**Background**

Our 1:50 range of construction toys has a dump truck but nothing to load it with. We want a push-along toy backhoe loader, with a bucket in front, a digger behind and four equal wheels, for children from three years. They play on floors and tables, indoors and in dry gardens. Everything is worked by hand.

**Goals**

- It looks right at 1:50. Full-size machines of this class have a wheelbase of 2.2 to 2.5 m, tyres of 1.3 to 1.5 m and a cab roof at 2.9 to 3.3 m.
- The front bucket lies flat within 1 mm of the floor. At full height it tips by 40° or more with its lip above the truck's side, which is 45 mm high.
- The digger swings through 120° or more. Its boom, dipper and bucket each turn through 90° or more, and it reaches 90 mm or more behind the rear tyres.
- Every joint stays where it is put, and moves with 5 N or less at the end of the outstretched arm.
- Unheld, the toy stands on four wheels with the digger stretched out.

**Constraints**

- 60,000 a year, at a low price: cost matters in every piece.
- Width 60 mm at most, for the pack's tray. Mass 150 to 250 g, so that it feels solid.
- 20 N at the end of any arm against its stop, and 50 N on the roof, do no harm.
- Wheels, tyres and small outer parts stay on under the toy standards' 90 N pull, straight outward.
- No sharp edges after falls from 850 mm.
- The maker is a general toy factory with moulding, metal casting, stamping, painting, plating, printing and assembly presses. Its suppliers offer wire and turned parts, springs, fasteners, textiles, electronics and packaging.

## Design

## What the scale and the truck fix

At 1:50 the wheelbase may be 44 to 50 mm, the tyres 26 to 30 mm and the roof 58 to 66 mm high. I take 47, 28 and 63.8 mm.

The truck's side sets the loader. With the lift pin 36.5 mm up and arms 45 mm long, a swing from 42.8° below level to 46° above it carries the bucket's pin from 5.9 to 68.9 mm. Tipped 47° at the top, the lip hangs 18.2 mm below the pin, at 50.7 mm.

## Main choices

| Question | Chosen | Alternative | Why it loses |
|---|---|---|---|
| What holds a joint? | Slotted spring pins | Clamped rivets | At a friction of 0.2 and a mean radius of 2.25 mm, each arm's lift joint would need 115 / 2 / (0.2 × 2.25) = 128 N of clamp, which squeezes a 4.1 mm zinc boss by less than 0.001 mm. The slightest wear frees it |
| What do the rams do? | They slide freely | Friction in the rams | The lift ram's lever about the lift pin falls from 13.7 to 5.6 mm, so the grip would vary 2.4 times. 20 N at the bucket's pin would put 20 × 45 / 5.6 = 160 N on the two 2 mm rods |
| What balances the digger? | Zinc bonnet and loader | Plastic ones | See below |
| Stabilisers? | Cast on, raised | Sliding legs | Two more pieces and two more grips to control, at a low price |

## Keeping the front wheels down

With the digger out, I estimate the centre of mass 6 mm ahead of the rear axle. At about 200 g that leaves 1,200 g mm, or 26 g at the front axle. A plastic bonnet, bucket and arms would lose more, so these are zinc, and the bonnet ends in a solid nose weight.

The margin doesn't cover play. About 0.1 N at the teeth, 127 mm behind the rear axle, lifts the front, while the boom needs 1.6 N. The child must steady the toy with the other hand. Lowered legs would help, but fixed ones would stop it rolling.

## Joints that stay where they are put

Each pin sits in a hole drilled to its nominal size. It stays in the piece with the longer hole, and the other piece turns on it. I estimate the friction at 180 × wall² N mm per millimetre gripped, for a friction coefficient of 0.2.

| Joint | Pin, mm | Wall × grip, mm | Friction, N mm | Force at arm's end, N | Travel |
|---|---|---|---|---|---|
| Lift | 3 × 28 | 0.3 × 7.1 | 115 | 2.6 | 89° |
| Tilt | 2 × 28 | 0.2 × 4.6 | 33 | 1.6 | 181° |
| Swing | 3 × 18 | 0.3 × 7.3 | 118 | 1.2 | 134° |
| Boom | 4 × 10 | 0.5 × 3.4 | 153 | 1.6 | 108° |
| Dipper | 2.5 × 10 | 0.25 × 4 | 45 | 0.9 | 116° |
| Curl | 2 × 8 | 0.2 × 2.8 | 20 | 1.1 | 153° |

The weights ask an estimated 14 N mm at most of lift and boom. Pin ends lie flush or sunk. Only the tilt pin can be gripped, between the bucket's ears, so each ear has a 6 mm long hub to hold it.

## Arm and ram beside the bonnet

The lowered arms pass between bonnet and front tyres, whose inner faces are 15.6 mm from the middle. The ram's rod takes 9.2 to 11.2 mm, the arm 11.4 to 14.2, and the rivet's head ends at 14.7. The rivet has a shoulder 0.3 mm longer than the arm is thick there, so rolling its tail clamps the rod's eye but not the arm.

The lift rod keeps 5.4 mm in its barrel with the loader up. With it down, the tip passes 2.5 mm out of the open tail. The dipper's rod keeps 5.1 mm.

## The digger against its stops

20 N at the teeth, 47.5 mm from the dipper pin, bends the boom's drilled tip with about 950 N mm. At 5 mm wide and 5.4 mm deep round a 2.5 mm hole, it sees 43 MPa, against about 200 for zinc. The boom's foot sees 20 × 94 = 1,880 N mm, so it gets the thickest pin and a broad toe on the swing bracket to land on.

## A cab that locks itself together

One clear hood makes all the windows and carries the roof. The black frame drops over it and is trapped by the roof, with no fixing of its own. The hood's tabs go through mudguards and chassis. The hood's ceiling is 3 mm thick because a child may pull at the beacon, which stands ahead of the roof's front post and to one side. 90 N there puts up to 90 × 22.7 / 18.7 + 90 × 5.2 / 9 = 161 N on that post. At about 2.5 × force / thickness², the ceiling sees 45 MPa beside the post's hole, and polycarbonate yields at about 60. At 1.6 mm it would see 157 MPa, and the roof might come off. If a child's 50 N comes on one of the roof's two seating ribs, the ceiling sees only about 9 MPa.

## Wheels that stay on

The axles turn in slots that one cover shuts. A hub cap goes through each rim and 0.08 mm tight onto the axle's knurl. The rim is only 0.02 mm tight on the cap, as the axle spreads the sleeve further. A loose rim may turn on its cap, but the cap's head and the axle housing keep it in place. The tyre sits over a ring 2 mm high.

## Pieces, materials and processes

| Pieces | Material | Process and what it asks |
|---|---|---|
| Body, chassis, axle cover, roof, rear frame | Zinc | Die cast, any pivots drilled, painted; even walls, draft, side slides for flanks and steps |
| Loader frame, swing bracket, boom, dipper | Zinc | Die cast, drilled, painted; drafted forks |
| Front and rear buckets | Zinc | Die cast, cored through the mouth, ears drilled, painted |
| Lift rods, dipper rod | Zinc | Die cast, chrome plated |
| Cab floor, cab frame, interior, steering wheel, grille, rims | ABS | Moulded in colour; pegs along the pull |
| Glazing, beacon | PC | Moulded; walls taper upward, and the hood fills through its thick ceiling |
| Hub caps, lift and dipper barrels | Acetal | Moulded round core pins |
| Tyres | TPE, 80 Shore A | Moulded, stripped off the core |
| Axles, arm rivets | C10C steel | Axles cut from wire and knurled, rivets cold headed; all plated |
| Pivot pins (6), ram pins (2) | Spring steel | Bought: ISO 13337, and ISO 8752 2 × 10 |

At 60,000 a year, tools for one-piece castings and mouldings pay, and screws don't: posts are spun over or heat-staked.

## Order of assembly

1. Fit tyres and hub caps to the rims, and press the wheels onto the axles.
2. Pin boom, dipper, ram and rear bucket together, then bracket and rear frame.
3. Stake the grille into the body. Rivet the lift rods to the arms, pin on the bucket, slide on the barrels and pin the arms to the body.
4. Stake steering wheel to interior, interior to cab floor and beacon to roof. Close hood, frame and roof, and set them on the cab floor.
5. Set loader and cab on the chassis and stake the cab.
6. Hang the rear frame on the tail post, drop in the wheels, add the cover and spin the posts over.

## Check against the brief

| Target | Verdict |
|---|---|
| 1:50 sizes | Met: wheelbase 47, tyres 28, roof 63.8 mm |
| Bucket flat on the floor | Met: 0.4 mm above it, where 1 mm is allowed |
| Tips 40° over 45 mm | Met: 47°, lip at 50.7 mm |
| Swing 120°, other digger joints 90° | Met: 134°; 108° at least. The boom's full travel needs a table's edge or a lifted toy, as the floor stops the stretched digger sooner |
| Reach 90 mm | Met: about 113 mm |
| Joints hold, 5 N | To be tested, also with garden dust in the pivots; by calculation 2.6 N at most against friction, and (115 + 14) / 45 = 2.9 N with the loader's weight. With the digger folded upright, swinging takes up to 6.7 N at the boom's tip |
| Stands unheld | To be tested; 6 mm margin, and pushing the boom down tips it |
| Width 60 mm | Met: 52.2 mm, with the digger straight behind |
| Mass 150 to 250 g | To be weighed; estimated at 190 to 227 g |
| 20 N on arms, 50 N on roof | To be tested |
| 90 N pull | To be tested. The beacon's peg sees 20 MPa, and the same pull bends the hood's 3 mm ceiling round the roof's front post with about 45 MPa, below polycarbonate's yield. The rim's spokes come close to ABS's limit for lasting loads, though the pull is short. The tilt pin should hold about 120 N, less if friction is lower |
| Falls | To be tested. A sideways knock of about 25 N at the tread, 14 mm from the axle, can bend the 2 mm wire. A fall on a wheel brings more, as 25 N would need 67 mm to stop 200 g from 850 mm. The axles must get thicker or stronger wire before release |
| Low price | Not costed; tools, pieces and assembly must be priced before release |

design.py (build123d, millimetres) builds the pieces and their assembly, and ends with product, the parts list, where each made piece names the folder of its shop programs. Its other words: bodies: what moves as one, the first standing still; joins: how the copies of a body hold; joints: a tree, each at 0 in the pose drawn; stops: copies that meet at the end of a range; loops: pins that close a linkage; rolls: how it runs on the floor; order: each copy with the way it comes from, and how far; show: about six seconds of the product at work; along: threaded on before the wire is fixed; digs: goes into the ground; carries: the load of its use; yearly: how many are made in a year; spec: the ratings, loads, sizes and flows of such a product. Part 1 of 2:

FILE: design.py
"""Die-cast toy backhoe loader, 1:50. It faces -y.

Side outlines are lists of corners (y, z) and plans lists of corners (x, y); a third number is the
corner's radius. Blocks are (x0, x1, y0, y1, top). A name that ends in _X is a half width.
"""
from functools import cache
from math import atan2, cos, degrees, radians, sin, tan

from build123d import *


CUT, KEEP, APART = Mode.SUBTRACT, Mode.INTERSECT, Mode.PRIVATE
WALL, DRAFT = 1.3, 1
POST_D, SHOULDER_D, PEG_D, PLAY = 2.6, 3.4, 2.4, 0.2  # staked posts and pegs

# The pivots are slotted spring pins, ISO 13337 (d, length, wall, chamfer), in holes drilled to d. Each stays in the piece with the
# longer hole, and the other turns on it with about 180 x wall x wall N mm for each mm that it grips
LIFT_PIN, TILT_PIN, SWING_PIN = (3, 28, 0.3, 0.35), (2, 28, 0.2, 0.3), (3, 18, 0.3, 0.35)
BOOM_PIN, DIPPER_PIN, CURL_PIN = (4, 10, 0.5, 0.6), (2.5, 10, 0.25, 0.3), (2, 8, 0.2, 0.3)
SPRUNG = 0.04  # each pin is drawn so much into its hole
RAM_PIN, RAM_HOLE = (2, 10, 0.4, 0.45), 2.2  # ISO 8752: fast in the cheeks and free in the dipper ram's eyes

# Wheels
AXLES, TRACK = (-23.5, 23.5), 41
AXLE_D, CAP_D, CAP_H, SLEEVE_D, SLEEVE_IN = 2, 4.4, 0.8, 3.6, 5.2
AXLE_X, KNURL_L, TIGHT = 22.4, 6.5, 0.08  # the axle's ends in the hub caps, and their interference
TYRE_R, TYRE_W, TREAD_DEPTH, LUGS = 14, 10, 1, 24
LUG = [(-0.7, -0.5), (0.7, -0.5), (1.2, 0.6), (4, 3.2), (4.5, 5.5), (3, 5.5), (2.6, 3.7), (-0.3, 1.1)]
RIM_R, RIM_W, HUB_R, HUB_OUT, SPOKE_H, SPOKES = 8, 9.6, 2.8, 2.2, 2.8, 4
RIM_TIGHT = 0.02  # light on the cap's sleeve, which the axle then spreads inside the hub
NUTS, NUT_CIRCLE_R = 8, 4.4
RING_R, RING_W, STRETCH = 10, 5.6, 0.2  # the rim's ring inside the tyre, which is moulded so much smaller in radius

# Chassis
KEEL, SILL, DECK, CHASSIS_TOP = 11, 17, 22, 24.5  # heights
SPINE_X, CHASSIS_FRONT, CHASSIS_STEP, CHASSIS_TAIL = 7, -29, -7, 40
HOUSING_X, HOUSING_W, HOUSING_TOP, AXLE_SLOT = 15, 5, 16.5, 2.3
TANK = (13, 17.5, -7.5, 8, DECK)
MUDGUARD, MUDGUARD_X, MUDGUARD_T = [(-6.3, KEEL), (-7.3, 30.3, 14.8), (-22.5, 30.3), (-22.8, KEEL)], 23.3, 1.6
STEP_L, STEP_W, STEP_T, STEP_Y, STEP_HEIGHTS = 9.5, 4.9, 1.6, -0.5, (12.8, 20)
BODY_POSTS, FLOOR_POSTS = (-18, -11), (12, 27.2)
TAIL_POST, TAIL_POST_D, TAIL_STUD_D = 34.5, 4.2, 3
COVER_T, TONGUE_T, TONGUE_X = 1.6, 1.5, 5.2
TONGUES = ((11.3, 3.2), (21.2, 4.6))  # heights and holes, snug on the tail post

# Body
BONNET_X, FLANK_LEAN, NOSE_Y, NOSE_Z, WEIGHT_Z, WEIGHT_LEDGE = 7.9, 4.5, -32.9, 15.5, 8, 0.4
BONNET = [(NOSE_Y, NOSE_Z), (-30.3, 30.5), (-16, 36.5, 30), (-2.7, 40.3), (-2.1, NOSE_Z)]
BONNET_ROOM = [(-29.6, 7), (-29.3, 23), (-28.4, 29.8), (-15.7, 35.2, 29), (-4, 38.6), (-3.3, 7)]
TOP_PANEL, TOP_PANEL_X = [(-27, 31), (-26.7, 32.4), (-16.1, 36.9, 30), (-4.4, 40.3), (-4.3, 36)], 2.8
SIDE_PANEL = [(-11, 21, 1), (-25.5, 19, 1), (-25.5, 29, 2.5), (-16, 32.5, 3)]
TOWER, TOWER_X = [(-2.4, CHASSIS_TOP), (-2.6, 41.8, 1), (-9.3, 41.8, 1.5), (-13.5, 35, 3), (-11, CHASSIS_TOP)], 8
TOWER_GAP = [(0, DECK), (4.6, DECK), (5.4, 45), (0, 45)]
GRILLE_SEAT = Plane((0, -30.7, 23), x_dir=(1, 0, 0), z_dir=(0, -cos(radians(10)), sin(radians(10))))
GRILLE = [(0, -7.2), (4.4, -7.2, 1), (6.1, -5.5, 1), (5.4, 6.4, 0.8), (0, 6.4)]
GRILLE_T, BADGE, SLATS, SLAT_PITCH = 1.2, (2.8, 4), 7, 1.3
GRILLE_PEGS, GRILLE_PEG_D = [Pos(x, -29.35, 20) * Rot(90, 0, 0) for x in (-3.6, 3.6)], 1.6  # inside the nose
GATE_NOTCH_X = 1.5  # room under the grille's foot for its gate's vestige, down to the nose weight

# Cab
FLOOR, ARCH_TOP, EAVE, CROWN = 26, 34.5, 59.5, 63.8  # heights
CAB, CAB_LEAN, GLASS_T = [(0, -1.2, 60), (14.8, 0.2), (17.2, 20.5), (12.7, 35.5), (0, 36.8, 60)], 2.5, 1.2
PLINTH = [(0, -1), (16, -1), (17.2, 12), (0, 12)]
ARCH, ARCH_X = [(5.5, DECK), (11.5, ARCH_TOP, 11), (37.5, ARCH_TOP), (37.8, DECK)], 17.5
ARCH_LIP, ARCH_LIP_X = [(4.5, DECK), (10.5, 31.5, 11), (36.5, 30.3), (36.8, DECK)], 23
CAB_SEAT = [*ARCH[:2], (45, ARCH_TOP), (45, DECK)]
WELL_X, WELL_FRONT, WELL_BACK, RAM_ROOM = 11.5, 2.5, 36, 5.2
TIES, TIE_TOP = ((1.7, 3.7), (19.7, 21.2)), 60.5  # join the pillars' heads under the roof
PILLARS = [(-4, FLOOR), (-4, 27.2), (0.3, 27.2), *[(y, TIE_TOP) for y in TIES[0]], (2.6, 27.2), (6.5, 27.2), (10.5, 35.7, 11),
           (20.1, 35.7), *[(y, TIE_TOP) for y in TIES[1]], (21.7, 36.2), (33, 37.8), (34, 35.7), (40, 35.7), (40, FLOOR)]
HINGE_HEIGHTS, HANDLE, FRAME_GAP = (40, 54.5), (3.8, 33.5), 0.2
TAB_W, TAB_T, CEILING_T = 5, 1.1, 3  # the ceiling holds the roof against a pull at the beacon
FRONT_TAB, SIDE_TABS = Pos(0, -0.3, FLOOR), [Pos(s * 15.2, 23.7, ARCH_TOP) * Rot(0, 0, -s * 73.3) for s in (-1, 1)]
ROOF = [(0, -5, 35), (14.2, -0.3, 3), (17.3, 20, 12), (12.8, 35.3, 2.5), (0, 36.5, 60)]
CROWN_Y, CROWN_R = 23, 170
ROOF_RIBS = [((8, 4.5), (11.5, 4.5)), ((9, 20), (12.5, 20)), ((7.5, 26), (7.5, 33))]
ROOF_POSTS, ROOF_SEAT_X = (7.3, 26), 9
BEACON, BEACON_D, BEACON_H, BEACON_PAD = (5.2, 3.3, 62.8), 3.4, 3, 1.5
CONSOLE, SEAT, SIDE_DESK = (-4.5, 4.5, 3, 11.6, 38), (-5.5, 5.5, 15.5, 26, 35), (-11, -6.8, 14, 33, 38)
BACKREST, INTERIOR_T = [(23.3, 34.5), (23.8, 49), (25.2, 49), (25.5, 34.5)], 1.1
COLUMN_Y, COLUMN_FLAT, WHEEL_R, WHEEL_TILT, WHEEL_RISE = 7.3, 0.8, 4.2, 25, 3.5
INTERIOR_POSTS = ((-9.3, 10), (9.3, 28))

# Loader; each outline lies about its piece's own pivot
LIFT_AT, PIVOT_D, EYE_D = (-6, 36.5), 6.4, 5
ARM_L, ARM_X, ARM_T, ARM_BOSS_X = 45, 11.4, 2.4, 14.2
ARM_HUB_X, EAR_T = 10.1, 1.8
ARM_HOLES = (((0, 0), LIFT_PIN), ((-ARM_L, 0), TILT_PIN))
ARM = [(0, 3), (-12.5, 7.2, 6), (-34, 3.8), (-ARM_L, 2.3), (-ARM_L, -2.3), (-35.5, -1.5), (-26, 0.7, 20), (-16, 0.5, 20), (0, -2.2)]
ARM_WEB = [(0, -3), (-22, -1.2), (-41, 2), (-36, 5.3), (-13, 9.3), (-8, 3)]
HORN, RAM_EYE = ((-13, 9.3), (-14, 6.3)), (-21.5, -2.2)
TILT_RAM, TILT_LINK = ((-15, 9), (-30.5, 6.2)), ((-35.5, 5.3), (-42, 2.2))
CROSSBAR_Y, CROSSBAR_D, STOP_R = -39, 3.2, 5.4
LIFT_RAM_AT, SHAFT_D = (-3.5, 23), 2.8
LIFT_ROD_D, LIFT_ROD_L, ROD_EYE_D = 2, 24.5, 4.4
LIFT_BARREL_D, LIFT_BARREL_TAIL, LIFT_BARREL_L = 4, -5, 14.3
LIFT_RAM_X = ARM_X - PLAY - LIFT_ROD_D / 2
RIVET_D, RIVET_HEAD_D, RIVET_ROLL_D = 2, 3.8, 3
RIVET_SHOULDER_D, RIVET_SHOULDER_L, END_PLAY = 2.8, 2.9, 0.3  # the shoulder is END_PLAY longer than the arm's boss is thick
SHOVEL_X, SHOVEL_LUG_X, SHOVEL_LUG = 21.3, 11.4, (-12.4, 11.3)
SHOVEL = [(-22, -5.6), (-7.8, -5.4, 4), (-3.4, -0.3, 1), (-12.4, 11.7), (-22, 11.4)]
SHOVEL_ROOM = [(-22, -5.3), (-16.5, -4.3, 5), (-8.4, -4.1, 4), (-5, -0.3, 2), (-13, 10.3, 1), (-22, 10.5)]
MOUTH = [(-19.7, -7), (-19.7, -5), (-18.3, -1), (-16.8, 4.7), (-15.1, 5.7), (-18.5, 11.8), (-30, 11.8), (-30, -7)]
WEAR_PLATE = [(-8.6, -5.2), (-17, 11.3), (-22, 11.3), (-22, -5.4)]
SHOE = [(-9.6, -5.2), (-10, -4.2), (-17, -3.7), (-17.2, -1.2), (-22, -1), (-22, -5.4)]
SHOVEL_EAR = [(-12, 11.2), (-1.5, 7.5, 0.6), (-1.4, 3.6), (0.6, 2.3), (0.3, -2.4), (-1.5, -2.7), (-1.6, -5.3, 0.4), (-11, -5.4), (-4.5, -0.3)]
EAR_HUB, EAR_HUB_L = [(-5.8, -2.2), (2, -2, 1.9), (2, 2, 1.9), (-5.8, 2.2)], 6  # holds the tilt pin against a pull

# Rear frame; its stabiliser legs and their feet are cast on in the raised position
FRAME_BACK, FRAME_TOP, RAIL_H, RAIL_D = 41.6, 29, 2.2, 2
LEG_X, LEG_W, LEG_D, LEG_FOOT, LEG_TOP = 23.5, 4, 4.6, 7, 36.5
SWING_Y, SWING_LUG_T, SWING_LUG_R, SWING_LUG_SPREAD = 49, 4, 3.4, 10
SWING_STOP, WING_L = 67, 11.5  # the wings that stop the swing

# Digger
LUG_X, FORK_X, CHEEK_X, BOSS_X, BOSS_D, TIP_D = 2.5, 2.7, 4, 5.4, 5.2, 5.4
FOOT_AT, FOOT_D, KNUCKLE_D, CHIN_Y = (8, 19), 8, 6, 3.8
TOE_X, TOE_Z, TOE_FACE = 5.6, 9.5, (2, 6)  # the boom's belly comes down on the toe so far from its foot
BOOM_L, KNEE, BOOM_STUD = 50.5, (-12.2, 22.5), (-0.9, 38.7)
BOOM_HOLES = (((0, 0), BOOM_PIN), (KNEE, RAM_PIN), ((0, BOOM_L), DIPPER_PIN))
BOOM = [(-4, 0), (-9.8, 21, 14), (-2.8, 43), (-1, 45.1), (2.5, 43), (-1, 22, 25), (4, 7), (4, 0)]
BOOM_NECK = [(-2.8, 42), (-2.7, BOOM_L), (2.7, BOOM_L), (2.4, 42.5)]
FOOT_PAD = [(-4, 0), (-5.3, 5, 2), (-3, 11.5, 1.5), (4, 7), (4, 0)]
BOOM_ROOM, BOOM_RIBS = [(-4.4, 7.8), (-8.1, 21, 12), (-2.9, 38, 1), (30, 39), (30, 7)], (18, 28.5)
FOOT_FORK = [(-8, -5), (-8, 5.1), (30, 5.7), (30, -5)]
CURL_AT, HEEL, HEAD_PIN, DIPPER_LINK = (29.5, 1.5), (-7.5, 0.5), (-7, 6.3), ((18.5, 1.5), (11, 10))
DIPPER_HOLES = (((0, 0), DIPPER_PIN), (HEEL, RAM_PIN), (CURL_AT, CURL_PIN))
DIPPER = [(3, -0.8), (3, 5.7), (24.5, 4.1, 3), (29, 7.1, 0.6), (30.7, 6.7, 0.4), (31.7, 2.5), (28.5, 0.1), (26.5, -2.8, 0.5), (22.5, -0.8, 3)]
DIPPER_HEAD = [(-10.4, -2.7, 2.2), (-10.9, 4.6, 1.2), (-4.5, 6.5), (3.5, 5.6, 3), (9.8, 1.8, 1), (9, -0.5), (1, -2.7)]
DIPPER_HORN = [(-9.5, 2), (-14.3, 6.5, 0.7), (-6.5, 8.7, 2), (-1.5, 4.5)]
DIPPER_PANEL = [(11.5, 0.7, 0.5), (11.5, 3.3, 0.5), (17, 0.7, 0.3)]
TIP_ROOM = [(-13, -7), (-13, 3), (1, 3, 2.5), (14, -2.4), (14.2, -7)]
CURL_X = 2.1  # the dipper's eye between the bucket's ears
DIG_ROD_D, DIG_ROD_L = 2.8, 20.5
DIG_BARREL_D, DIG_BORE_END, DIG_BARREL_L = 4.7, 2.8, 21
SCOOP, SCOOP_X = [(3.2, 0), (3.8, 9.5, 4), (11, 8, 5), (16, 0)], 6.1
SCOOP_ROOM = [(4.4, 0), (4.9, 8, 3), (10.3, 6.9, 4), (14.7, 0)]
SCOOP_EAR = [(0, 0), (4, 0), (4.5, 5), (-0.8, 2.4)]
TOOTH, TEETH, TOOTH_PITCH, TOOTH_W = [(15, 0), (18, 0), (18, 0.8, 0.4), (14.5, 1.8)], 4, 3.3, 1.6

LIFT, TILT, SWING, BOOM_LEAN, DIPPER_DROP, CURL = 31, 33, 55, 17, 80, 55
LIFT_RANGE, TILT_RANGE, SWING_RANGE = (-73.8, 15), (-95, 86.5), (SWING - SWING_STOP, SWING + SWING_STOP)
BOOM_RANGE, DIPPER_RANGE, CURL_RANGE = (-102, 6), (-3.5, 113), (-70, 83)


def outline(corners):
    with BuildSketch() as sketch:
        Polygon(*[corner[:2] for corner in corners], align=None)
        for u, v, *radius in corners:
            if radius:
                fillet(sketch.vertices().sort_by_distance((u, v, 0))[0], *radius)
    return sketch.sketch


def whole(half):
    """The symmetric outline of a half that begins and ends at x = 0."""
    corners = half + [(-x, *rest) for x, *rest in half[-2:0:-1]]
    return outline([corner for corner in corners if corner[0] or len(corner) == 3])


def pad(width, height, radius):
    with BuildSketch() as sketch:
        RectangleRounded(width, height, radius)
    return sketch.sketch


def link(a, b, width):
    with BuildSketch() as sketch:
        SlotCenterPoint((Vector(a) + Vector(b)) / 2, b, width)
    return sketch.sketch


def across(side, x0, x1, mode=Mode.ADD, taper=0):
    """Extrudes a side outline from x0 to x1."""
    side = outline(side) if isinstance(side, list) else side
    return extrude(Plane.YZ.offset(x0) * side, x1 - x0, taper=taper, mode=mode)


def lengthwise(half, mode=Mode.ADD):
    """Extrudes a symmetric front outline (x, z) right through the piece."""
    return extrude(Plane.XZ * whole(half), 70, both=True, mode=mode)


def upright(plan, z0, z1, taper=DRAFT, mode=Mode.ADD):
    """Extrudes a plan that narrows from z0 up to z1."""
    return extrude(Pos(0, 0, z0) * plan, z1 - z0, taper=taper, mode=mode)


def hanging(plan, top, bottom, taper=DRAFT, mode=Mode.ADD):
    """Extrudes a plan that narrows from top down to bottom."""
    add(Pos(0, 0, top) * upright(plan, 0, top - bottom, taper, APART).mirror(Plane.XY), mode=mode)


def narrowing(x, y, slope):
    """An upright prism of half width x at y that narrows toward +y by the slope, for draft."""
    return upright(whole([(0, y - 40), (x + 40 * slope, y - 40), (x - 40 * slope, y + 40), (0, y + 40)]), -60, 60, 0, APART)


def block(x0, x1, y0, y1, top, base=KEEL, inset=0, radius=0.8, edge=0):
    """A drafted block with round corners, and its top edge rounded by edge."""
    with BuildPart() as solid:
        with BuildSketch(Plane.XY.offset(base)), Locations(((x0 + x1) / 2, (y0 + y1) / 2)):
            Rectangle(x1 - x0 - 2 * inset, y1 - y0 - 2 * inset)
        extrude(amount=top - inset - base, taper=DRAFT)
        fillet(solid.edges().filter_by(Plane.XY, reverse=True), radius)
        if edge:
            fillet(solid.edges().group_by(Axis.Z)[-1], edge)
    add(solid.part)


def boss(at, d, x0, x1, mode=Mode.ADD):
    """A cylinder along x."""
    with Locations(((x0 + x1) / 2, *at)):
        Cylinder(d / 2, x1 - x0, rotation=(0, 90, 0), mode=mode)


def column(at, d, z0, z1, mode=Mode.ADD, taper=0):
    """A cylinder along z, d across at z0 and wider above by its taper."""
    with Locations((*at, (z0 + z1) / 2)):
        if taper:
            Cone(d / 2, d / 2 + (z1 - z0) * tan(radians(taper)), z1 - z0, mode=mode)
        else:
            Cylinder(d / 2, z1 - z0, mode=mode)


def pin_holes(holes):
    """Drills along x right through the piece, each hole to its pin's diameter."""
    for at, (d, *_) in holes:
        boss(at, d, -ARM_BOSS_X, ARM_BOSS_X, CUT)


def stud(at, d, top, grip, staked):
    """A stud that hangs from top through the grip, with its staked head or with the tail that makes it."""
    head, spread = d / 4, 1.6
    column(at, d, top - grip - (0 if staked else head * spread**2), top)
    if staked:
        column(at, d * spread, top - grip - head, top - grip)


def turned(profile, mode=Mode.ADD):
    """Revolves corners (r, z) about z."""
    revolve(Plane.XZ * outline(profile), Axis.Z, mode=mode)


def mirrored(half):
    """A profile (r, z) that is symmetric about z = 0, from its upper half."""
    return half + [(r, -z, *rest) for r, z, *rest in half[::-1]]


def make_tyre():  # TPE of 80 Shore A
    w, root = TYRE_W / 2, TYRE_R - TREAD_DEPTH
    with BuildPart() as tyre:
        turned(mirrored([(RIM_R - 1, w + 1), (root - 2, w + 1), (root, w - 3, 4)]))
        lug = across(LUG, root - 2.2, TYRE_R + 1, APART)
        with PolarLocations(0, LUGS):
            add([lug, Rot(0, 0, 180 / LUGS) * lug.mirror(Plane.XY)])
        turned(mirrored([(RIM_R - STRETCH, w - 0.4), (root - 2, w, 6), (TYRE_R - 0.8, w - 0.7, 1.5), (TYRE_R, 1.8, 6)]), KEEP)
        turned(mirrored([(RIM_R - 1, RING_W / 2), (RING_R - STRETCH, RING_W / 2, 0.5)]), CUT)
    return tyre.part


def make_rim():  # its hub lies between the cap's head and the axle housing
    w, ring, web, bore = RIM_W / 2, RING_W / 2, WALL / 2, (SLEEVE_D - RIM_TIGHT) / 2
    with BuildPart() as rim:
        turned(mirrored([(bore, web), (RIM_R - 1.4, web, 0.8), (RIM_R - 1, w), (RIM_R - 0.06, w), (RIM_R, web, 0.3),
                         (RING_R - 1, web, 0.3), (RING_R - 0.95, ring), (RING_R - 0.04, ring, 0.3), (RING_R, 0.3)]))
        turned([(bore, HUB_OUT), (HUB_R - 0.1, HUB_OUT), (HUB_R, 0), (HUB_R - 0.1, -SLEEVE_IN), (bore, -SLEEVE_IN)])
        with Locations((0, 0, web)), PolarLocations(NUT_CIRCLE_R, NUTS):
            Cylinder(0.5, 1)
        with Locations((0, 0, -SPOKE_H / 2)), PolarLocations((HUB_R + RIM_R - 1) / 2, SPOKES):
            Box(RIM_R - HUB_R - 0.2, 1.1, SPOKE_H - 0.2)
    return rim.part


def make_hub_cap():  # its sleeve passes through the rim and grips the axle's knurl
    bore, sleeve, top, floor = (AXLE_D - TIGHT) / 2, SLEEVE_D / 2, HUB_OUT + CAP_H, AXLE_X - TRACK / 2
    with BuildPart() as cap:
        turned([(0, floor), (bore, floor), (bore, 0.3 - SLEEVE_IN), (bore + 0.15, -SLEEVE_IN), (sleeve, -SLEEVE_IN, 0.25), (sleeve, HUB_OUT),
                (CAP_D / 2, HUB_OUT), (CAP_D / 2, top, 0.3), (0.9, top), (0.7, top - 0.15), (0, top - 0.15)])
    return cap.part


def axle_profile():
    return mirrored([(0, AXLE_X), (AXLE_D / 2 - 0.2, AXLE_X), (AXLE_D / 2, AXLE_X - 0.3)])


def make_axle():  # knurled at both ends
    with BuildPart() as axle:
        turned(axle_profile())
    return axle.part

@cache
def chassis_room():  # the hollow underside
    with BuildPart() as room:
        for front, top in ((CHASSIS_FRONT, SILL), (CHASSIS_STEP, CHASSIS_TOP)):
            block(-SPINE_X, SPINE_X, front, CHASSIS_TAIL + 3, top, inset=WALL, edge=0.4)
        block(SPINE_X - WALL, *TANK[1:4], HOUSING_TOP, inset=WALL, radius=0.6, edge=0.3)
        block(*TANK, inset=WALL, radius=0.6, edge=0.3)
        across([(y - MUDGUARD_T, max(z - MUDGUARD_T, KEEL), *[r - MUDGUARD_T for r in rest]) for y, z, *rest in MUDGUARD], HOUSING_X + 0.1, MUDGUARD_X + 1)
        for y in AXLES:
            half = AXLE_SLOT / 2
            across([(y - half - 0.1, KEEL), (y + half + 0.1, KEEL), (y + half, TYRE_R), (y - half, TYRE_R)], 0, HOUSING_X + 1)
            boss((y, TYRE_R), AXLE_SLOT, 0, HOUSING_X + 1)
        mirror(about=Plane.YZ)
    return room.part


def tab(place, grow, top, bottom, mode=Mode.ADD):
    """A tab under the glazing, or its slot or staked head, between two depths below its place."""
    with Locations(place * Pos(0, 0, -(top + bottom) / 2)):
        Box(TAB_W + grow, TAB_T + grow, bottom - top, mode=mode)

def step():
    with BuildPart() as tread:
        extrude(outline(mirrored([(0, STEP_L / 2), (STEP_W, STEP_L / 2 - 0.1, 1.2)])), STEP_T, both=True)
        extrude(Plane.XZ * outline(mirrored([(0, STEP_T / 2), (STEP_W + 0.1, STEP_T / 2 - 0.1, 0.5)])), STEP_L, both=True, mode=KEEP)
    return tread.part


def make_chassis(staked=True):
    with BuildPart() as chassis:
        block(HOUSING_X + 0.1, MUDGUARD_X, CHASSIS_FRONT, 0, ARCH_TOP)
        across(MUDGUARD, 0, MUDGUARD_X, KEEP)
        block(-SPINE_X, SPINE_X, CHASSIS_FRONT, CHASSIS_TAIL, SILL)
        block(-SPINE_X, SPINE_X, CHASSIS_STEP, CHASSIS_TAIL, CHASSIS_TOP)
        for y in AXLES:
            block(-HOUSING_X, HOUSING_X, y - HOUSING_W / 2, y + HOUSING_W / 2, HOUSING_TOP, edge=0.6)
        block(0, *TANK[1:4], HOUSING_TOP)
        block(*TANK, edge=0.4)
        across(Pos(STEP_Y, sum(STEP_HEIGHTS) / 2) * pad(6, 3.4, 0.5), TANK[1] - 0.6, MUDGUARD_X, CUT)  # foot pocket
        add([Pos(TANK[1] - 0.3, STEP_Y, z) * step() for z in STEP_HEIGHTS])
        mirror(about=Plane.YZ)
        add(chassis_room(), mode=CUT)
        # Seat of the lift rams' shaft with its lead-in, slot for the windscreen's tab, holes and post
        (y, z), half = LIFT_RAM_AT, (SHAFT_D + PLAY) / 2
        across(link((y, z), (y, FLOOR), 2 * half), -SPINE_X, SPINE_X, CUT)
        across([(y, z - half), (y + half + 0.4, CHASSIS_TOP), (y - half - 0.4, CHASSIS_TOP)], -SPINE_X, SPINE_X, CUT)
        tab(FRONT_TAB, PLAY, 0, FLOOR - DECK, CUT)
        for y in BODY_POSTS:
            column((0, y), SHOULDER_D + 0.5, KEEL, SILL, CUT)
        for y in FLOOR_POSTS:
            column((0, y), POST_D + PLAY, DECK, FLOOR, CUT)
        shoulder = TONGUES[0][0] + TONGUE_T
        column((0, TAIL_POST), TAIL_POST_D, shoulder, CHASSIS_TOP - 1, taper=0.7)
        stud((0, TAIL_POST), TAIL_STUD_D, shoulder, shoulder - KEEL + COVER_T, staked)
    return chassis.part


def make_axle_cover():  # shuts in the axles, and its pad clamps the rear frame's lower tongue
    with BuildPart() as cover:
        block(-SPINE_X, SPINE_X, CHASSIS_FRONT, CHASSIS_TAIL - PLAY, KEEL, KEEL - COVER_T)
        for y in AXLES:
            block(-HOUSING_X, HOUSING_X, y - HOUSING_W / 2, y + HOUSING_W / 2, KEEL, KEEL - COVER_T)
            block(0.5 - HOUSING_X, HOUSING_X - 0.5, y - 0.7, y + 0.7, TYRE_R - AXLE_SLOT / 2, radius=0.4)
        for y in BODY_POSTS:
            column((0, y), POST_D + PLAY, 0, KEEL, CUT)
        column((0, TAIL_POST), TAIL_POST_D + 1.5, KEEL, TONGUES[0][0])
        column((0, TAIL_POST), TAIL_STUD_D + PLAY, 0, TYRE_R, CUT)
    return cover.part


def bonnet_section(inset=0):
    x, lean = BONNET_X - inset, tan(radians(FLANK_LEAN))
    return [(0, 0), (x + NOSE_Z * lean, 0), (x - 30 * lean, NOSE_Z + 30), (0, NOSE_Z + 30)]


@cache
def body_room():  # the hollow underside
    step = CHASSIS_STEP - 0.3
    with BuildPart() as room:
        across(BONNET_ROOM, -BONNET_X, BONNET_X)
        lengthwise(bonnet_section(WALL), KEEP)
        fillet([e for e in room.edges() if e.center().Z > 25], 0.5)
        across([BONNET_ROOM[0], (CHASSIS_FRONT - 0.1, SILL), (step - 0.2, SILL), (step, CHASSIS_TOP), (0, CHASSIS_TOP), (0, 7)], -10, 10)
    return room.part


def forward(shape, start, end, mode=Mode.ADD):
    """Extrudes an outline on the grille's sloping seat straight ahead."""
    extrude(Pos(0, -start, 0) * (GRILLE_SEAT * shape), end - start, dir=(0, -1, 0), mode=mode)


def badge(grow=0):
    return pad(BADGE[0] + grow, BADGE[1] + grow, 0.4)


def make_body(staked=True, drilled=True):
    flank = Pos(BONNET_X, 0, NOSE_Z) * Rot(0, -FLANK_LEAN, 0) * Pos(0, 0, -NOSE_Z) * Plane.YZ.location
    stop, back = radians(LIFT + LIFT_RANGE[1]), PIVOT_D / 2 + PLAY
    with BuildPart() as body:
        across(BONNET, -10, 10)
        lengthwise(bonnet_section(), KEEP)
        fillet([e for e in body.edges() if e.center().Y < -3 and e.center().Z > SILL], 1.3)
        x, y = BONNET_X + WEIGHT_LEDGE, NOSE_Y - WEIGHT_LEDGE
        hanging(whole([(0, y), (x, y, 1.6), (x, y + 8), (0, y + 8)]), NOSE_Z, WEIGHT_Z, 3)  # nose weight
        across(TOP_PANEL, -TOP_PANEL_X, TOP_PANEL_X)
        extrude(flank * outline(SIDE_PANEL), -0.4, mode=CUT)
        split(bisect_by=Plane.YZ)
        add(across(TOWER, 0, TOWER_X, APART) - lengthwise(TOWER_GAP, APART))
        # A buttress is the arms' upper stop
        buttress = outline([(0, 0), (-STOP_R * cos(stop), STOP_R * sin(stop)), (-2, STOP_R - 0.3, 1), (1.5, STOP_R - 0.3, 2), (back - 0.1, 2.6)])
        across(Pos(LIFT_AT) * buttress, TOWER_X, ARM_X - PLAY)
        boss(LIFT_AT, 2 * back, ARM_HUB_X - PLAY, ARM_X, CUT)
        boss(LIFT_AT, PIVOT_D - 0.4, TOWER_X, ARM_HUB_X - PLAY)
        mirror(about=Plane.YZ)
        add(body_room(), mode=CUT)
        if drilled:
            pin_holes([(LIFT_AT, LIFT_PIN)])
        forward(whole(GRILLE), 0, 3, CUT)
        ledge = (NOSE_Z - GRILLE_SEAT.origin.Z) / GRILLE_SEAT.y_dir.Z
        forward(whole([(0, ledge), (GATE_NOTCH_X, ledge), (GATE_NOTCH_X + PLAY, GRILLE[0][1]), GRILLE[0]]), 0, 3, CUT)
        forward(badge(), 0, GRILLE_T + 0.3)
        with Locations(*GRILLE_PEGS):
            Cylinder((GRILLE_PEG_D + PLAY) / 2, 6, mode=CUT)
        for y, top in zip(BODY_POSTS, (34.8, 37.3)):
            column((0, y), SHOULDER_D, KEEL, top, taper=0.7)
            stud((0, y), POST_D, KEEL, COVER_T, staked)
        ribs = Pos(0, BODY_POSTS[1]) * pad(2 * BONNET_X, WALL + 0.2, 0.3) + link(*[(0, y) for y in BODY_POSTS], WALL + 0.2)
        with BuildPart():  # ribs tie the posts to each other and to the flanks
            hanging(ribs, BONNET[3][1], DECK, DRAFT / 2)
            add(body_room(), mode=KEEP)
    return body.part


def make_grille(staked=True):
    with BuildPart() as peg:
        stud((0, 0), GRILLE_PEG_D, 2.3, 2.3, staked)
    with BuildPart() as grille:
        forward(offset(whole(GRILLE), -PLAY, mode=APART), 0, GRILLE_T)
        with BuildSketch(mode=APART) as slats:
            with Locations((0, -1.6)), GridLocations(0, SLAT_PITCH, 1, SLATS):
                Rectangle(8, 0.5)
            add(badge(1.4), mode=CUT)
            with Locations((-3, 4.6), (3, 4.6)):  # headlamps
                RectangleRounded(3, 2, 0.4)
        forward(slats.sketch, GRILLE_T - 0.2, GRILLE_T, CUT)
        forward(badge(2 * PLAY), 0, GRILLE_T, CUT)
        add([place * peg.part for place in GRILLE_PEGS])
    return grille.part


@cache
def arch():
    """The solid hump over the rear wheels, which flares out to their mudguards."""
    with BuildPart() as hump:
        across(ARCH, 0, ARCH_X)
        loft([Plane.YZ.offset(ARCH_X) * outline(ARCH), Plane.YZ.offset(ARCH_LIP_X) * outline(ARCH_LIP)], ruled=True)
        mirror(about=Plane.YZ)
    return hump.part


@cache
def floor_room():  # the hollow underside
    x = WELL_X + WALL
    with BuildPart() as room:
        add(Pos(0, 1, -WALL) * arch())
        lengthwise([(0, 0), (x - 0.4, 0), (x + 0.2, 40), (0, 40)], CUT)
        block(-x - 0.2, x + 0.2, -5, 50, CHASSIS_TOP, DECK - WALL)
        upright(offset(whole(PLINTH), -WALL, mode=APART), DECK - WALL, CHASSIS_TOP)
    return room.part


def make_cab_floor(staked=True):
    with BuildPart() as floor:
        upright(whole(PLINTH), DECK, FLOOR)
        add(arch())
        hanging(whole([(0, -5), (WELL_X, -5), (WELL_X, WELL_BACK, 1), (0, WELL_BACK)]), ARCH_TOP, FLOOR, mode=CUT)
        add(floor_room(), mode=CUT)
        # Room for the lift rods' tails, slots for the glazing's tabs, holes for the interior's posts, and posts for the chassis
        x = WELL_X + WALL - 0.1
        upright(whole([(0, -5), (x, -5), (x, RAM_ROOM), (0, RAM_ROOM)]), DECK, FLOOR, 0, CUT)
        for place in SIDE_TABS:
            tab(place, PLAY, 0, 2 * WALL, CUT)
        for at in INTERIOR_POSTS:
            column(at, POST_D + PLAY, DECK, FLOOR, CUT)
        for y in FLOOR_POSTS:
            stud((0, y), POST_D, CHASSIS_TOP, WALL, staked)
    return floor.part


@cache
def cab(grow=0, top=EAVE):
    """The solid cab, grown outward from the glazing's outer face."""
    with BuildPart() as solid:
        upright(offset(whole(CAB), grow, kind=Kind.INTERSECTION, mode=APART) if grow else whole(CAB), FLOOR, top, CAB_LEAN)
    return solid.part


def make_glazing(staked=True):
    with BuildPart() as glazing:
        add(cab())
        add(cab(-GLASS_T, EAVE - CEILING_T), mode=CUT)
        across(CAB_SEAT, -20, 20, CUT)
        # Three tabs that are staked under the chassis and the mudguards, and holes for the roof's posts
        for place, grip in ((FRONT_TAB, FLOOR - CHASSIS_TOP + WALL), *[(place, WALL) for place in SIDE_TABS]):
            tab(place, 0, 0, grip + (0 if staked else 1.6))
            if staked:
                tab(place, 1, grip, grip + 0.7)
        for y in ROOF_POSTS:
            column((0, y), POST_D + PLAY, EAVE - CEILING_T, EAVE, CUT)
    return glazing.part


def make_cab_frame():
    post_x, post_y = CAB[2]
    with BuildPart() as frame:
        add(cab(WALL, TIE_TOP))
        with BuildSketch(Plane.YZ):
            add(outline(PILLARS))
            with Locations(HANDLE):
                Ellipse(1.6, 2)
        extrude(amount=25, both=True, mode=KEEP)
        for z in HINGE_HEIGHTS:
            x = post_x + WALL + 0.5 - (z - FLOOR) * tan(radians(CAB_LEAN))
            across(Pos(post_y - 0.4, z) * pad(3.2, 3, 0.6), -x, x)
        add(cab(FRAME_GAP), mode=CUT)
        across(CAB_SEAT, -20, 20, CUT)
    return frame.part


def crowned(plan, drop):
    """A prism on the eave, cut off by the roof's crown or by a sphere drop below it."""
    with BuildPart() as dome:
        upright(plan, EAVE, CROWN + 1, 10 if drop >= 0 else 0)
        with Locations((0, CROWN_Y, CROWN - CROWN_R)):
            Sphere(CROWN_R - drop, rotation=(0, 90, 0), mode=KEEP)
    return dome.part


@cache
def roof_room():
    with BuildPart() as room:
        add(crowned(offset(whole(ROOF), -WALL, mode=APART), WALL))
        fillet(room.faces().filter_by(GeomType.SPHERE).edges(), 0.4)
        column(BEACON[:2], BEACON_D + 0.8, EAVE, BEACON[2] - BEACON_PAD)
        for front, back in TIES:
            across([(front - 0.3, EAVE), (front - PLAY, TIE_TOP + PLAY), (back + PLAY, TIE_TOP + PLAY), (back + 0.3, EAVE)], -20, 20)
    return room.part


def make_roof(staked=True):
    x, y, seat = BEACON
    with BuildPart() as roof:
        add(crowned(whole(ROOF), 0))
        fillet(roof.faces().filter_by(GeomType.SPHERE).edges(), 1.2)
        ribs = crowned(Sketch() + [link(*ends, 1) for ends in ROOF_RIBS], -0.25)
        add([ribs, ribs.mirror(Plane.YZ)])
        block(-2, 2, -3.5, 0, seat - 0.7, EAVE, edge=0.5)  # wiper motor
        add(roof_room(), mode=CUT)
        column((x, y), BEACON_D + 0.6, seat - BEACON_PAD, seat)
        column((x, y), PEG_D + PLAY, EAVE, CROWN, CUT)
        for y in ROOF_POSTS:
            top = CROWN - WALL / 2 - (CROWN_Y - y) ** 2 / (2 * CROWN_R)
            column((0, y), SHOULDER_D + 0.6, EAVE, top, taper=DRAFT)
            hanging(Pos(0, y) * pad(2 * ROOF_SEAT_X, WALL, 0.5), top, EAVE)  # a rib that lies on the glazing
            stud((0, y), POST_D, EAVE, CEILING_T, staked)
    return roof.part


def make_beacon(staked=True):
    with BuildPart() as beacon:
        turned([(0, 0), (BEACON_D / 2, 0), (BEACON_D / 2 - 0.2, BEACON_H, 0.7), (0, BEACON_H)])
        stud((0, 0), PEG_D, 0, BEACON_PAD, staked)
    return beacon.part


@cache
def interior_room():
    with BuildPart() as room:
        for part in (CONSOLE, SEAT, SIDE_DESK):
            block(*part, FLOOR, inset=INTERIOR_T, radius=0.6, edge=0.3)
    return room.part


def keyed(grow=0):
    """The section of the steering column's peg, whose flat sets the way that the wheel leans."""
    with BuildSketch() as section:
        Circle((PEG_D + grow) / 2)
        with Locations((0, COLUMN_FLAT + (PEG_D + grow) / 2)):
            Rectangle(PEG_D + grow, PEG_D, mode=CUT)
    return section.sketch


def make_interior(staked=True):
    with BuildPart() as interior:
        across(BACKREST, SEAT[0], SEAT[1])
        lengthwise([(0, FLOOR), (SEAT[1] - 0.4, FLOOR), (SEAT[1] - 1.2, BACKREST[1][1], 2.5), (0, BACKREST[1][1])], KEEP)
        for part in (CONSOLE, SEAT, SIDE_DESK):
            block(*part, FLOOR, radius=1.5, edge=0.8)
        block(0.4 - WELL_X, WELL_X - 0.4, WELL_FRONT + 0.2, WELL_BACK - 1.5, FLOOR + WALL, FLOOR, radius=1.2)
        add(interior_room(), mode=CUT)
        upright(Pos(0, COLUMN_Y) * keyed(PLAY), FLOOR, CONSOLE[4], 0, CUT)
        for at in INTERIOR_POSTS:
            stud(at, POST_D, FLOOR, FLOOR - CHASSIS_TOP, staked)
    return interior.part


def make_steering_wheel(staked=True):
    with BuildPart() as wheel:
        with Locations(Pos(0, 0, WHEEL_RISE) * Rot(-WHEEL_TILT, 0, 0)):
            Torus(WHEEL_R, 0.65)
            with PolarLocations(WHEEL_R / 2 + 0.4, 3, 90):
                Box(WHEEL_R - 0.8, 1.1, 0.9)
        column((0, 0), PEG_D + 0.8, 0, WHEEL_RISE + 1.2)
        upright(keyed(), -INTERIOR_T - (0 if staked else 1.5), 0, 0)
        if staked:
            column((0, 0), 1.5 * PEG_D, -INTERIOR_T - 0.6, -INTERIOR_T)
    return wheel.part


def between_arms(mode=APART):
    """The room between the loader's arms, which widens from the parting for draft."""
    return lengthwise([(0, -25), (ARM_X + 0.25, -25), (ARM_X, 0), (ARM_X + 0.25, 25), (0, 25)], mode)


def make_loader_frame(drilled=True):
    outer = ARM_X + ARM_T
    with BuildPart() as frame:
        across(ARM, ARM_X, outer)
        across(ARM_WEB, ARM_X, outer - 0.8)
        # The tilt ram, its rod and its link are cast on
        for ends, width in ((TILT_RAM, 2.4), ((TILT_RAM[1], TILT_LINK[0]), 1.5), (TILT_LINK, 2.4)):
            bar = across(link(*ends, width), ARM_X, ARM_X + (ARM_T + width) / 2, APART)
            add(bar.fillet(0.4 * width, bar.edges().group_by(Axis.X)[-1]))
        across(link(*HORN, 3), ARM_X, outer + 0.2)
        for at, d in (((0, 0), PIVOT_D), ((-ARM_L, 0), EYE_D)):
            boss(at, d, ARM_X, ARM_BOSS_X)
        boss(RAM_EYE, EYE_D, ARM_X, ARM_X + RIVET_SHOULDER_L - END_PLAY)
        boss(RAM_EYE, RIVET_SHOULDER_D + PLAY, ARM_X, ARM_BOSS_X, CUT)
        between_arms(CUT)
        # The crossbar stops the bucket both ways and comes down on the nose; the hub's dog meets the tower's buttress
        boss((CROSSBAR_Y, 0), CROSSBAR_D, 0, ARM_X + 0.5)
        boss((0, 0), PIVOT_D, ARM_HUB_X, ARM_X + 0.5)
        across([(0, 0), (-STOP_R, 0), (0.2 - STOP_R, -2.2, 0.8), (0, -2.8)], ARM_HUB_X, ARM_X + 0.5)
        mirror(about=Plane.YZ)
        if drilled:
            pin_holes(ARM_HOLES)
    return frame.part


@cache
def shovel_room():
    with BuildPart() as room:
        across(SHOVEL_ROOM, -SHOVEL_X, SHOVEL_X)
        add(narrowing(SHOVEL_X - WALL, MOUTH[0][0], 0.025), mode=KEEP)
        fillet([e for e in room.edges() if abs(e.center().X) > 1 and e.center().Y > -21], 0.5)
        across(MOUTH, -40, 40)
    return room.part

def make_front_bucket(drilled=True):
    with BuildPart() as bucket:
        for side, proud in ((SHOVEL, 0), (WEAR_PLATE, 0.3), (SHOE, 0.7)):
            add(across(side, 0, 25, APART) & narrowing(SHOVEL_X + proud, MOUTH[0][0], 0.015))
        with BuildPart():  # ear
            across(SHOVEL_EAR, 0, SHOVEL_X)
            boss((0, 0), EYE_D, 0, SHOVEL_X)
            add(narrowing(ARM_X - PLAY - EAR_T, 0, -0.015), mode=CUT)
            add(across(EAR_HUB, 0, SHOVEL_X, APART) - narrowing(ARM_X - PLAY - EAR_HUB_L, 0, -0.015))
            add(narrowing(ARM_X - PLAY, 0, 0.015), mode=KEEP)
        for x, d, half in ((SHOVEL_LUG_X, 3.6, 2), (SHOVEL_X - 1.8, 1.8, 1.5)):  # lugs and corner pads on the top edge
            with BuildPart() as lug:
                boss(SHOVEL_LUG, d, x - half, x + half)
                fillet(lug.edges().filter_by(GeomType.CIRCLE), d / 3)
        mirror(about=Plane.YZ)
        add(shovel_room(), mode=CUT)
        if drilled:
            pin_holes([((0, 0), TILT_PIN)])
    return bucket.part


def barrel(d, tail, mouth):
    with BuildPart() as solid:
        turned([(0, tail), (d / 2, tail, 0.4), (d / 2, mouth, 0.2), (0, mouth)])
    return solid.part


def lift_bore():  # open at the tail, and narrowest at the mouth, where it guides the rod
    with BuildPart() as bore:
        column((0, 0), LIFT_ROD_D + 0.45, LIFT_BARREL_TAIL, LIFT_BARREL_L, taper=-DRAFT / 2)
    return bore.part


def dipper_bore():  # drafted, with four narrow parallel lands that guide the rod
    with BuildPart() as bore:
        column((0, 0), DIG_ROD_D + 0.15, DIG_BORE_END, DIG_BARREL_L, taper=DRAFT / 2)
        Box(DIG_ROD_D + PLAY / 2, DIG_ROD_D + PLAY / 2, 2 * DIG_BARREL_L, mode=KEEP)
    return bore.part


def make_lift_barrels():
    with BuildPart() as barrels:
        boss((0, 0), SHAFT_D, 0, LIFT_RAM_X)  # one shaft joins both barrels
        add(Pos(LIFT_RAM_X, 0, 0) * barrel(LIFT_BARREL_D, LIFT_BARREL_TAIL, LIFT_BARREL_L))
        add(Pos(LIFT_RAM_X, 0, 0) * lift_bore(), mode=CUT)
        mirror(about=Plane.YZ)
    return barrels.part


def make_dipper_barrel():
    with BuildPart() as tube:
        add(barrel(DIG_BARREL_D, 0, DIG_BARREL_L))
        boss((0, 0), DIG_BARREL_D + 0.1, -LUG_X, LUG_X)
        boss((0, 0), RAM_HOLE, -FORK_X, FORK_X, CUT)
        add(dipper_bore(), mode=CUT)
    return tube.part


def rod(d, length, hole):
    with BuildPart() as solid:
        column((0, 0), d, -length, -1.5)
        chamfer(solid.edges().group_by(Axis.Z)[0], 0.3)
        boss((0, 0), ROD_EYE_D, -d / 2, d / 2)
        boss((0, 0), hole, -d, d, CUT)
    return solid.part


def make_lift_rod():
    return rod(LIFT_ROD_D, LIFT_ROD_L, RIVET_D + PLAY / 2)


def make_dipper_rod():
    return rod(DIG_ROD_D, DIG_ROD_L, RAM_HOLE)


def shelf(half, z, t, y, way):
    """A level plate on z that is t thick at y and thins that way, for draft."""
    reach = 12 * way
    thin = 12 * tan(radians(0.6))
    wedge = [(y - reach, z - thin), (y + reach, z + thin), (y + reach, z + t - thin), (y - reach, z + t + thin)]
    add(across(wedge, -15, 15, APART) & upright(whole(half), z - 1, z + t + 1, 0, APART))


def make_rear_frame(drilled=True):
    with BuildPart() as frame:
        with Locations((LEG_X, FRAME_BACK, (LEG_FOOT + LEG_TOP) / 2)):
            Box(LEG_W, LEG_D, LEG_TOP - LEG_FOOT)
        chamfer(frame.edges().filter_by(Axis.Z) + frame.edges().group_by(Axis.Z)[-1], 0.4)
        with Locations((LEG_X, FRAME_BACK, LEG_FOOT + 0.8)):  # foot
            Box(LEG_W + 0.8, LEG_D + 1.2, 1.6)
        boss((FRAME_BACK, LEG_FOOT + 1.8), 2.2, LEG_X, LEG_X + LEG_W / 2 + 0.6)  # the foot's pin
        rail, low, high = FRAME_BACK + RAIL_D, KEEL + RAIL_H, FRAME_TOP - RAIL_H
        across([(CHASSIS_TAIL, KEEL), (rail, KEEL, 0.4), (rail, low, 0.4), (FRAME_BACK, low + 0.2, 0.4), (FRAME_BACK, high - 0.2, 0.4),
                (rail, high, 0.4), (rail, FRAME_TOP, 0.4), (CHASSIS_TAIL, FRAME_TOP, 0.4)], 0, LEG_X)
        mirror(about=Plane.YZ)
        # Swing lugs, wings that stop the bracket's toe, and tongues that the chassis' post holds
        spread = radians(SWING_LUG_SPREAD)
        nose = SWING_Y + SWING_LUG_R / sin(spread)
        for z in (KEEL, FRAME_TOP - SWING_LUG_T):
            shelf([(0, FRAME_BACK), ((nose - FRAME_BACK) * tan(spread), FRAME_BACK), (0, nose, SWING_LUG_R)], z, SWING_LUG_T, SWING_Y, 1)
        x, y, _ = (Pos(0, SWING_Y) * Rot(0, 0, -SWING_STOP) * Pos(TOE_X, WING_L)).position
        shelf([(0, FRAME_BACK), (x + 0.5, FRAME_BACK), (x, y, 0.8), (0, y - x / tan(radians(SWING_STOP)), 1)], KEEL, RAIL_H, SWING_Y, 1)
        tip = TAIL_POST - 4.6
        for z, hole in TONGUES:
            shelf([(0, tip), (TONGUE_X - 0.2, tip, 1), (TONGUE_X, FRAME_BACK), (0, FRAME_BACK)], z, TONGUE_T, TAIL_POST, -1)
            if drilled:
                column((0, TAIL_POST), hole, z - 1, z + TONGUE_T + 1, CUT)
        if drilled:
            column((0, SWING_Y), SWING_PIN[0], 0, LEG_TOP, CUT)
    return frame.part


def make_swing_bracket(drilled=True):  # its toe stops the swing and the boom
    low, high = KEEL + SWING_LUG_T + PLAY, FRAME_TOP - SWING_LUG_T - PLAY
    (y, z), r = FOOT_AT, FOOT_D / 2
    lowered = Pos(y, z) * Rot(0, 0, BOOM_RANGE[0] - BOOM_LEAN)
    (y0, z0, _), (y1, z1, _) = [(lowered * Pos(r, along)).position for along in TOE_FACE]
    with BuildPart() as bracket:
        across([(0, low + PLAY), (CHIN_Y, low + PLAY), (CHIN_Y, TOE_Z), (y + 2, TOE_Z), (y + 2, z), (y, z + r), (0, z + r)], 0, LUG_X)
        boss(FOOT_AT, FOOT_D, 0, LUG_X)
        across([(y0 - 2, TOE_Z), (y1, TOE_Z, 0.5), (y1, z1), (y0, z0), (y0 - 2, z0, 0.5)], 0, TOE_X, taper=DRAFT)
        mirror(about=Plane.YZ)
        column((0, 0), KNUCKLE_D, low, high)
        if drilled:
            pin_holes([(FOOT_AT, BOOM_PIN)])
            column((0, 0), SWING_PIN[0], low, high, CUT)
    return bracket.part


@cache
def boom_room():  # the ribbed channel of the belly and the fork of the foot
    with BuildPart() as room:
        across(BOOM_ROOM, -CHEEK_X, CHEEK_X)
        add(narrowing(LUG_X - 0.3, 0, -0.035), mode=KEEP)
        for z in BOOM_RIBS:
            across([(-12, z - 1.2), (31, z - 0.2), (31, z + 0.2), (-12, z + 1.2)], -CHEEK_X, CHEEK_X, CUT)
        fillet([e for e in room.edges() if abs(e.center().X) > 1 and e.center().Y < 29], 0.6)
        add(across(FOOT_FORK, -CHEEK_X, CHEEK_X, APART) & narrowing(FORK_X, 0, -0.015))
    return room.part


def make_boom(drilled=True):
    with BuildPart() as boom:
        across(BOOM, 0, CHEEK_X, taper=DRAFT)
        across(BOOM_NECK, 0, LUG_X)
        boss((0, BOOM_L), TIP_D, 0, LUG_X)
        across(link(KNEE, (KNEE[0] + 5, KNEE[1] - 2), BOSS_D), FORK_X, CHEEK_X)
        across(FOOT_PAD, LUG_X, BOSS_X)
        boss((0, 0), FOOT_D, LUG_X, BOSS_X)
        for at, d in ((KNEE, BOSS_D), (BOOM_STUD, 3.6)):
            boss(at, d, FORK_X, BOSS_X)
        mirror(about=Plane.YZ)
        add(boom_room(), mode=CUT)
        if drilled:
            pin_holes(BOOM_HOLES)
    return boom.part


@cache
def dipper_room():  # the fork for the boom's tip, with two ribs beside the rod's eye
    with BuildPart() as room:
        across(TIP_ROOM, 0, CHEEK_X)
        lengthwise([(0, -10), (FORK_X + 0.2, -10), (FORK_X - 0.1, 5), (0, 5)], KEEP)
        across(link(HEEL, (HEEL[0], 5), ROD_EYE_D), DIG_ROD_D / 2 + PLAY, CHEEK_X, CUT)
        mirror(about=Plane.YZ)
    return room.part


def make_dipper(drilled=True):
    with BuildPart() as dipper:
        across(DIPPER, 0, LUG_X)
        boss(CURL_AT, EYE_D, 0, LUG_X)
        boss(CURL_AT, BOSS_D + 0.6, CURL_X, LUG_X, CUT)
        across(DIPPER_PANEL, LUG_X - 0.6, LUG_X, CUT)
        across(DIPPER_HEAD, 0, CHEEK_X, taper=DRAFT)
        across(DIPPER_HORN, LUG_X, CHEEK_X)
        across(link(*DIPPER_LINK, 2.8), LUG_X - 0.2, CHEEK_X)  # the tipping link is cast on
        across(link(HEAD_PIN, (HEAD_PIN[0], 5), 4), 0, LUG_X)
        boss(HEAD_PIN, 4, LUG_X, BOSS_X + 0.4)
        for at, d in (((0, 0), TIP_D + PLAY), (HEEL, BOSS_D)):
            boss(at, d, LUG_X, BOSS_X)
        mirror(about=Plane.YZ)
        add(dipper_room(), mode=CUT)
        if drilled:
            pin_holes(DIPPER_HOLES)
    return dipper.part


def scoop(side, x):
    with BuildPart() as solid:
        across(side, -x, x)
        lengthwise([(0, 0), (x, 0), (x - 0.25, 12), (0, 12)], KEEP)
        fillet([e for e in solid.edges() if abs(e.center().X) > 1 and e.center().Z > 0.1], 0.5)
    return solid.part


def scoop_room():
    return scoop(SCOOP_ROOM, SCOOP_X - 1.1)


def make_rear_bucket(drilled=True):
    with BuildPart() as bucket:
        across(SCOOP_EAR, FORK_X, CHEEK_X)
        boss((0, 0), BOSS_D, CURL_X + PLAY, CHEEK_X + PLAY)
        mirror(about=Plane.YZ)
        add(scoop(SCOOP, SCOOP_X))
        with GridLocations(TOOTH_PITCH, 0, TEETH, 1):
            add(across(TOOTH, -TOOTH_W / 2, TOOTH_W / 2, APART))
        add(scoop_room(), mode=CUT)
        if drilled:
            pin_holes([((0, 0), CURL_PIN)])
    return bucket.part


def make_spring_pin(d, length, wall, point):
    """A slotted spring pin about z, with its slot toward +y. Free, it is 0.3 or more over d."""
    with BuildPart() as pin:
        turned(mirrored([(d / 2 - wall, length / 2), ((d - wall) / 2, length / 2), ((d + SPRUNG) / 2, length / 2 - point)]))
        with Locations((0, d / 2)):
            Box(d / 8, d, length, mode=CUT)
    return pin.part


def rivet_profile(rolled=True):
    """Semi-tubular shoulder rivet, with its head on z = 0: the shoulder turns in the arm, and the tail clamps the rod's eye."""
    r, head, shoulder, roll, hollow, end = RIVET_D / 2, RIVET_HEAD_D / 2, RIVET_SHOULDER_D / 2, RIVET_ROLL_D / 2, 0.7, -RIVET_SHOULDER_L - LIFT_ROD_D
    tail = [(r, end), (roll, end), (roll, end - 0.4, 0.3), (hollow, end - 0.4, 0.3)] if rolled else [(r, end - 1.2), (hollow, end - 1.2)]
    return [(0, 0.6), (head - 0.6, 0.55, 1), (head, 0.15), (head, 0), (shoulder, 0), (shoulder, -RIVET_SHOULDER_L), (r, -RIVET_SHOULDER_L),
            *tail, (hollow, end + 0.1), (0, end + 0.4)]


def make_arm_rivet(rolled=True):
    with BuildPart() as rivet:
        turned(rivet_profile(rolled))
    return rivet.part


def ram(base, eye):
    """The places of a ram's barrel and of its rod, each with z from the base to the eye."""
    way = (base.inverse() * eye).position
    place = base * Rot(degrees(atan2(-way.Y, way.Z)), 0, 0)
    return place, place * Pos(0, 0, way.length)


def outward(place, x):
    """The place at x on a pivot's axis, with z pointing away from the middle."""
    return place * Pos(x, 0, 0) * Rot(0, 90 if x > 0 else -90, 0)


SIDES, ALONG_X = (-1, 1), Rot(0, 90, 0)
HUBS = [Pos(0, y, TYRE_R) for y in AXLES]
ARMS_AT = Pos(0, *LIFT_AT) * Rot(-LIFT, 0, 0)
SHOVEL_AT = ARMS_AT * Pos(0, -ARM_L, 0) * Rot(LIFT - TILT, 0, 0)
LIFT_BARRELS_AT, LIFT_RODS_AT = ram(Pos(0, *LIFT_RAM_AT), ARMS_AT * Pos(0, *RAM_EYE))
BRACKET_AT = Pos(0, SWING_Y, 0) * Rot(0, 0, -SWING)
BOOM_AT = BRACKET_AT * Pos(0, *FOOT_AT) * Rot(-BOOM_LEAN, 0, 0)
DIPPER_AT = BOOM_AT * Pos(0, 0, BOOM_L) * Rot(BOOM_LEAN - DIPPER_DROP, 0, 0)
SCOOP_AT = DIPPER_AT * Pos(0, *CURL_AT) * Rot(-CURL, 0, 0)
DIG_BARREL_AT, DIG_ROD_AT = ram(BOOM_AT * Pos(0, *KNEE), DIPPER_AT * Pos(0, *HEEL))
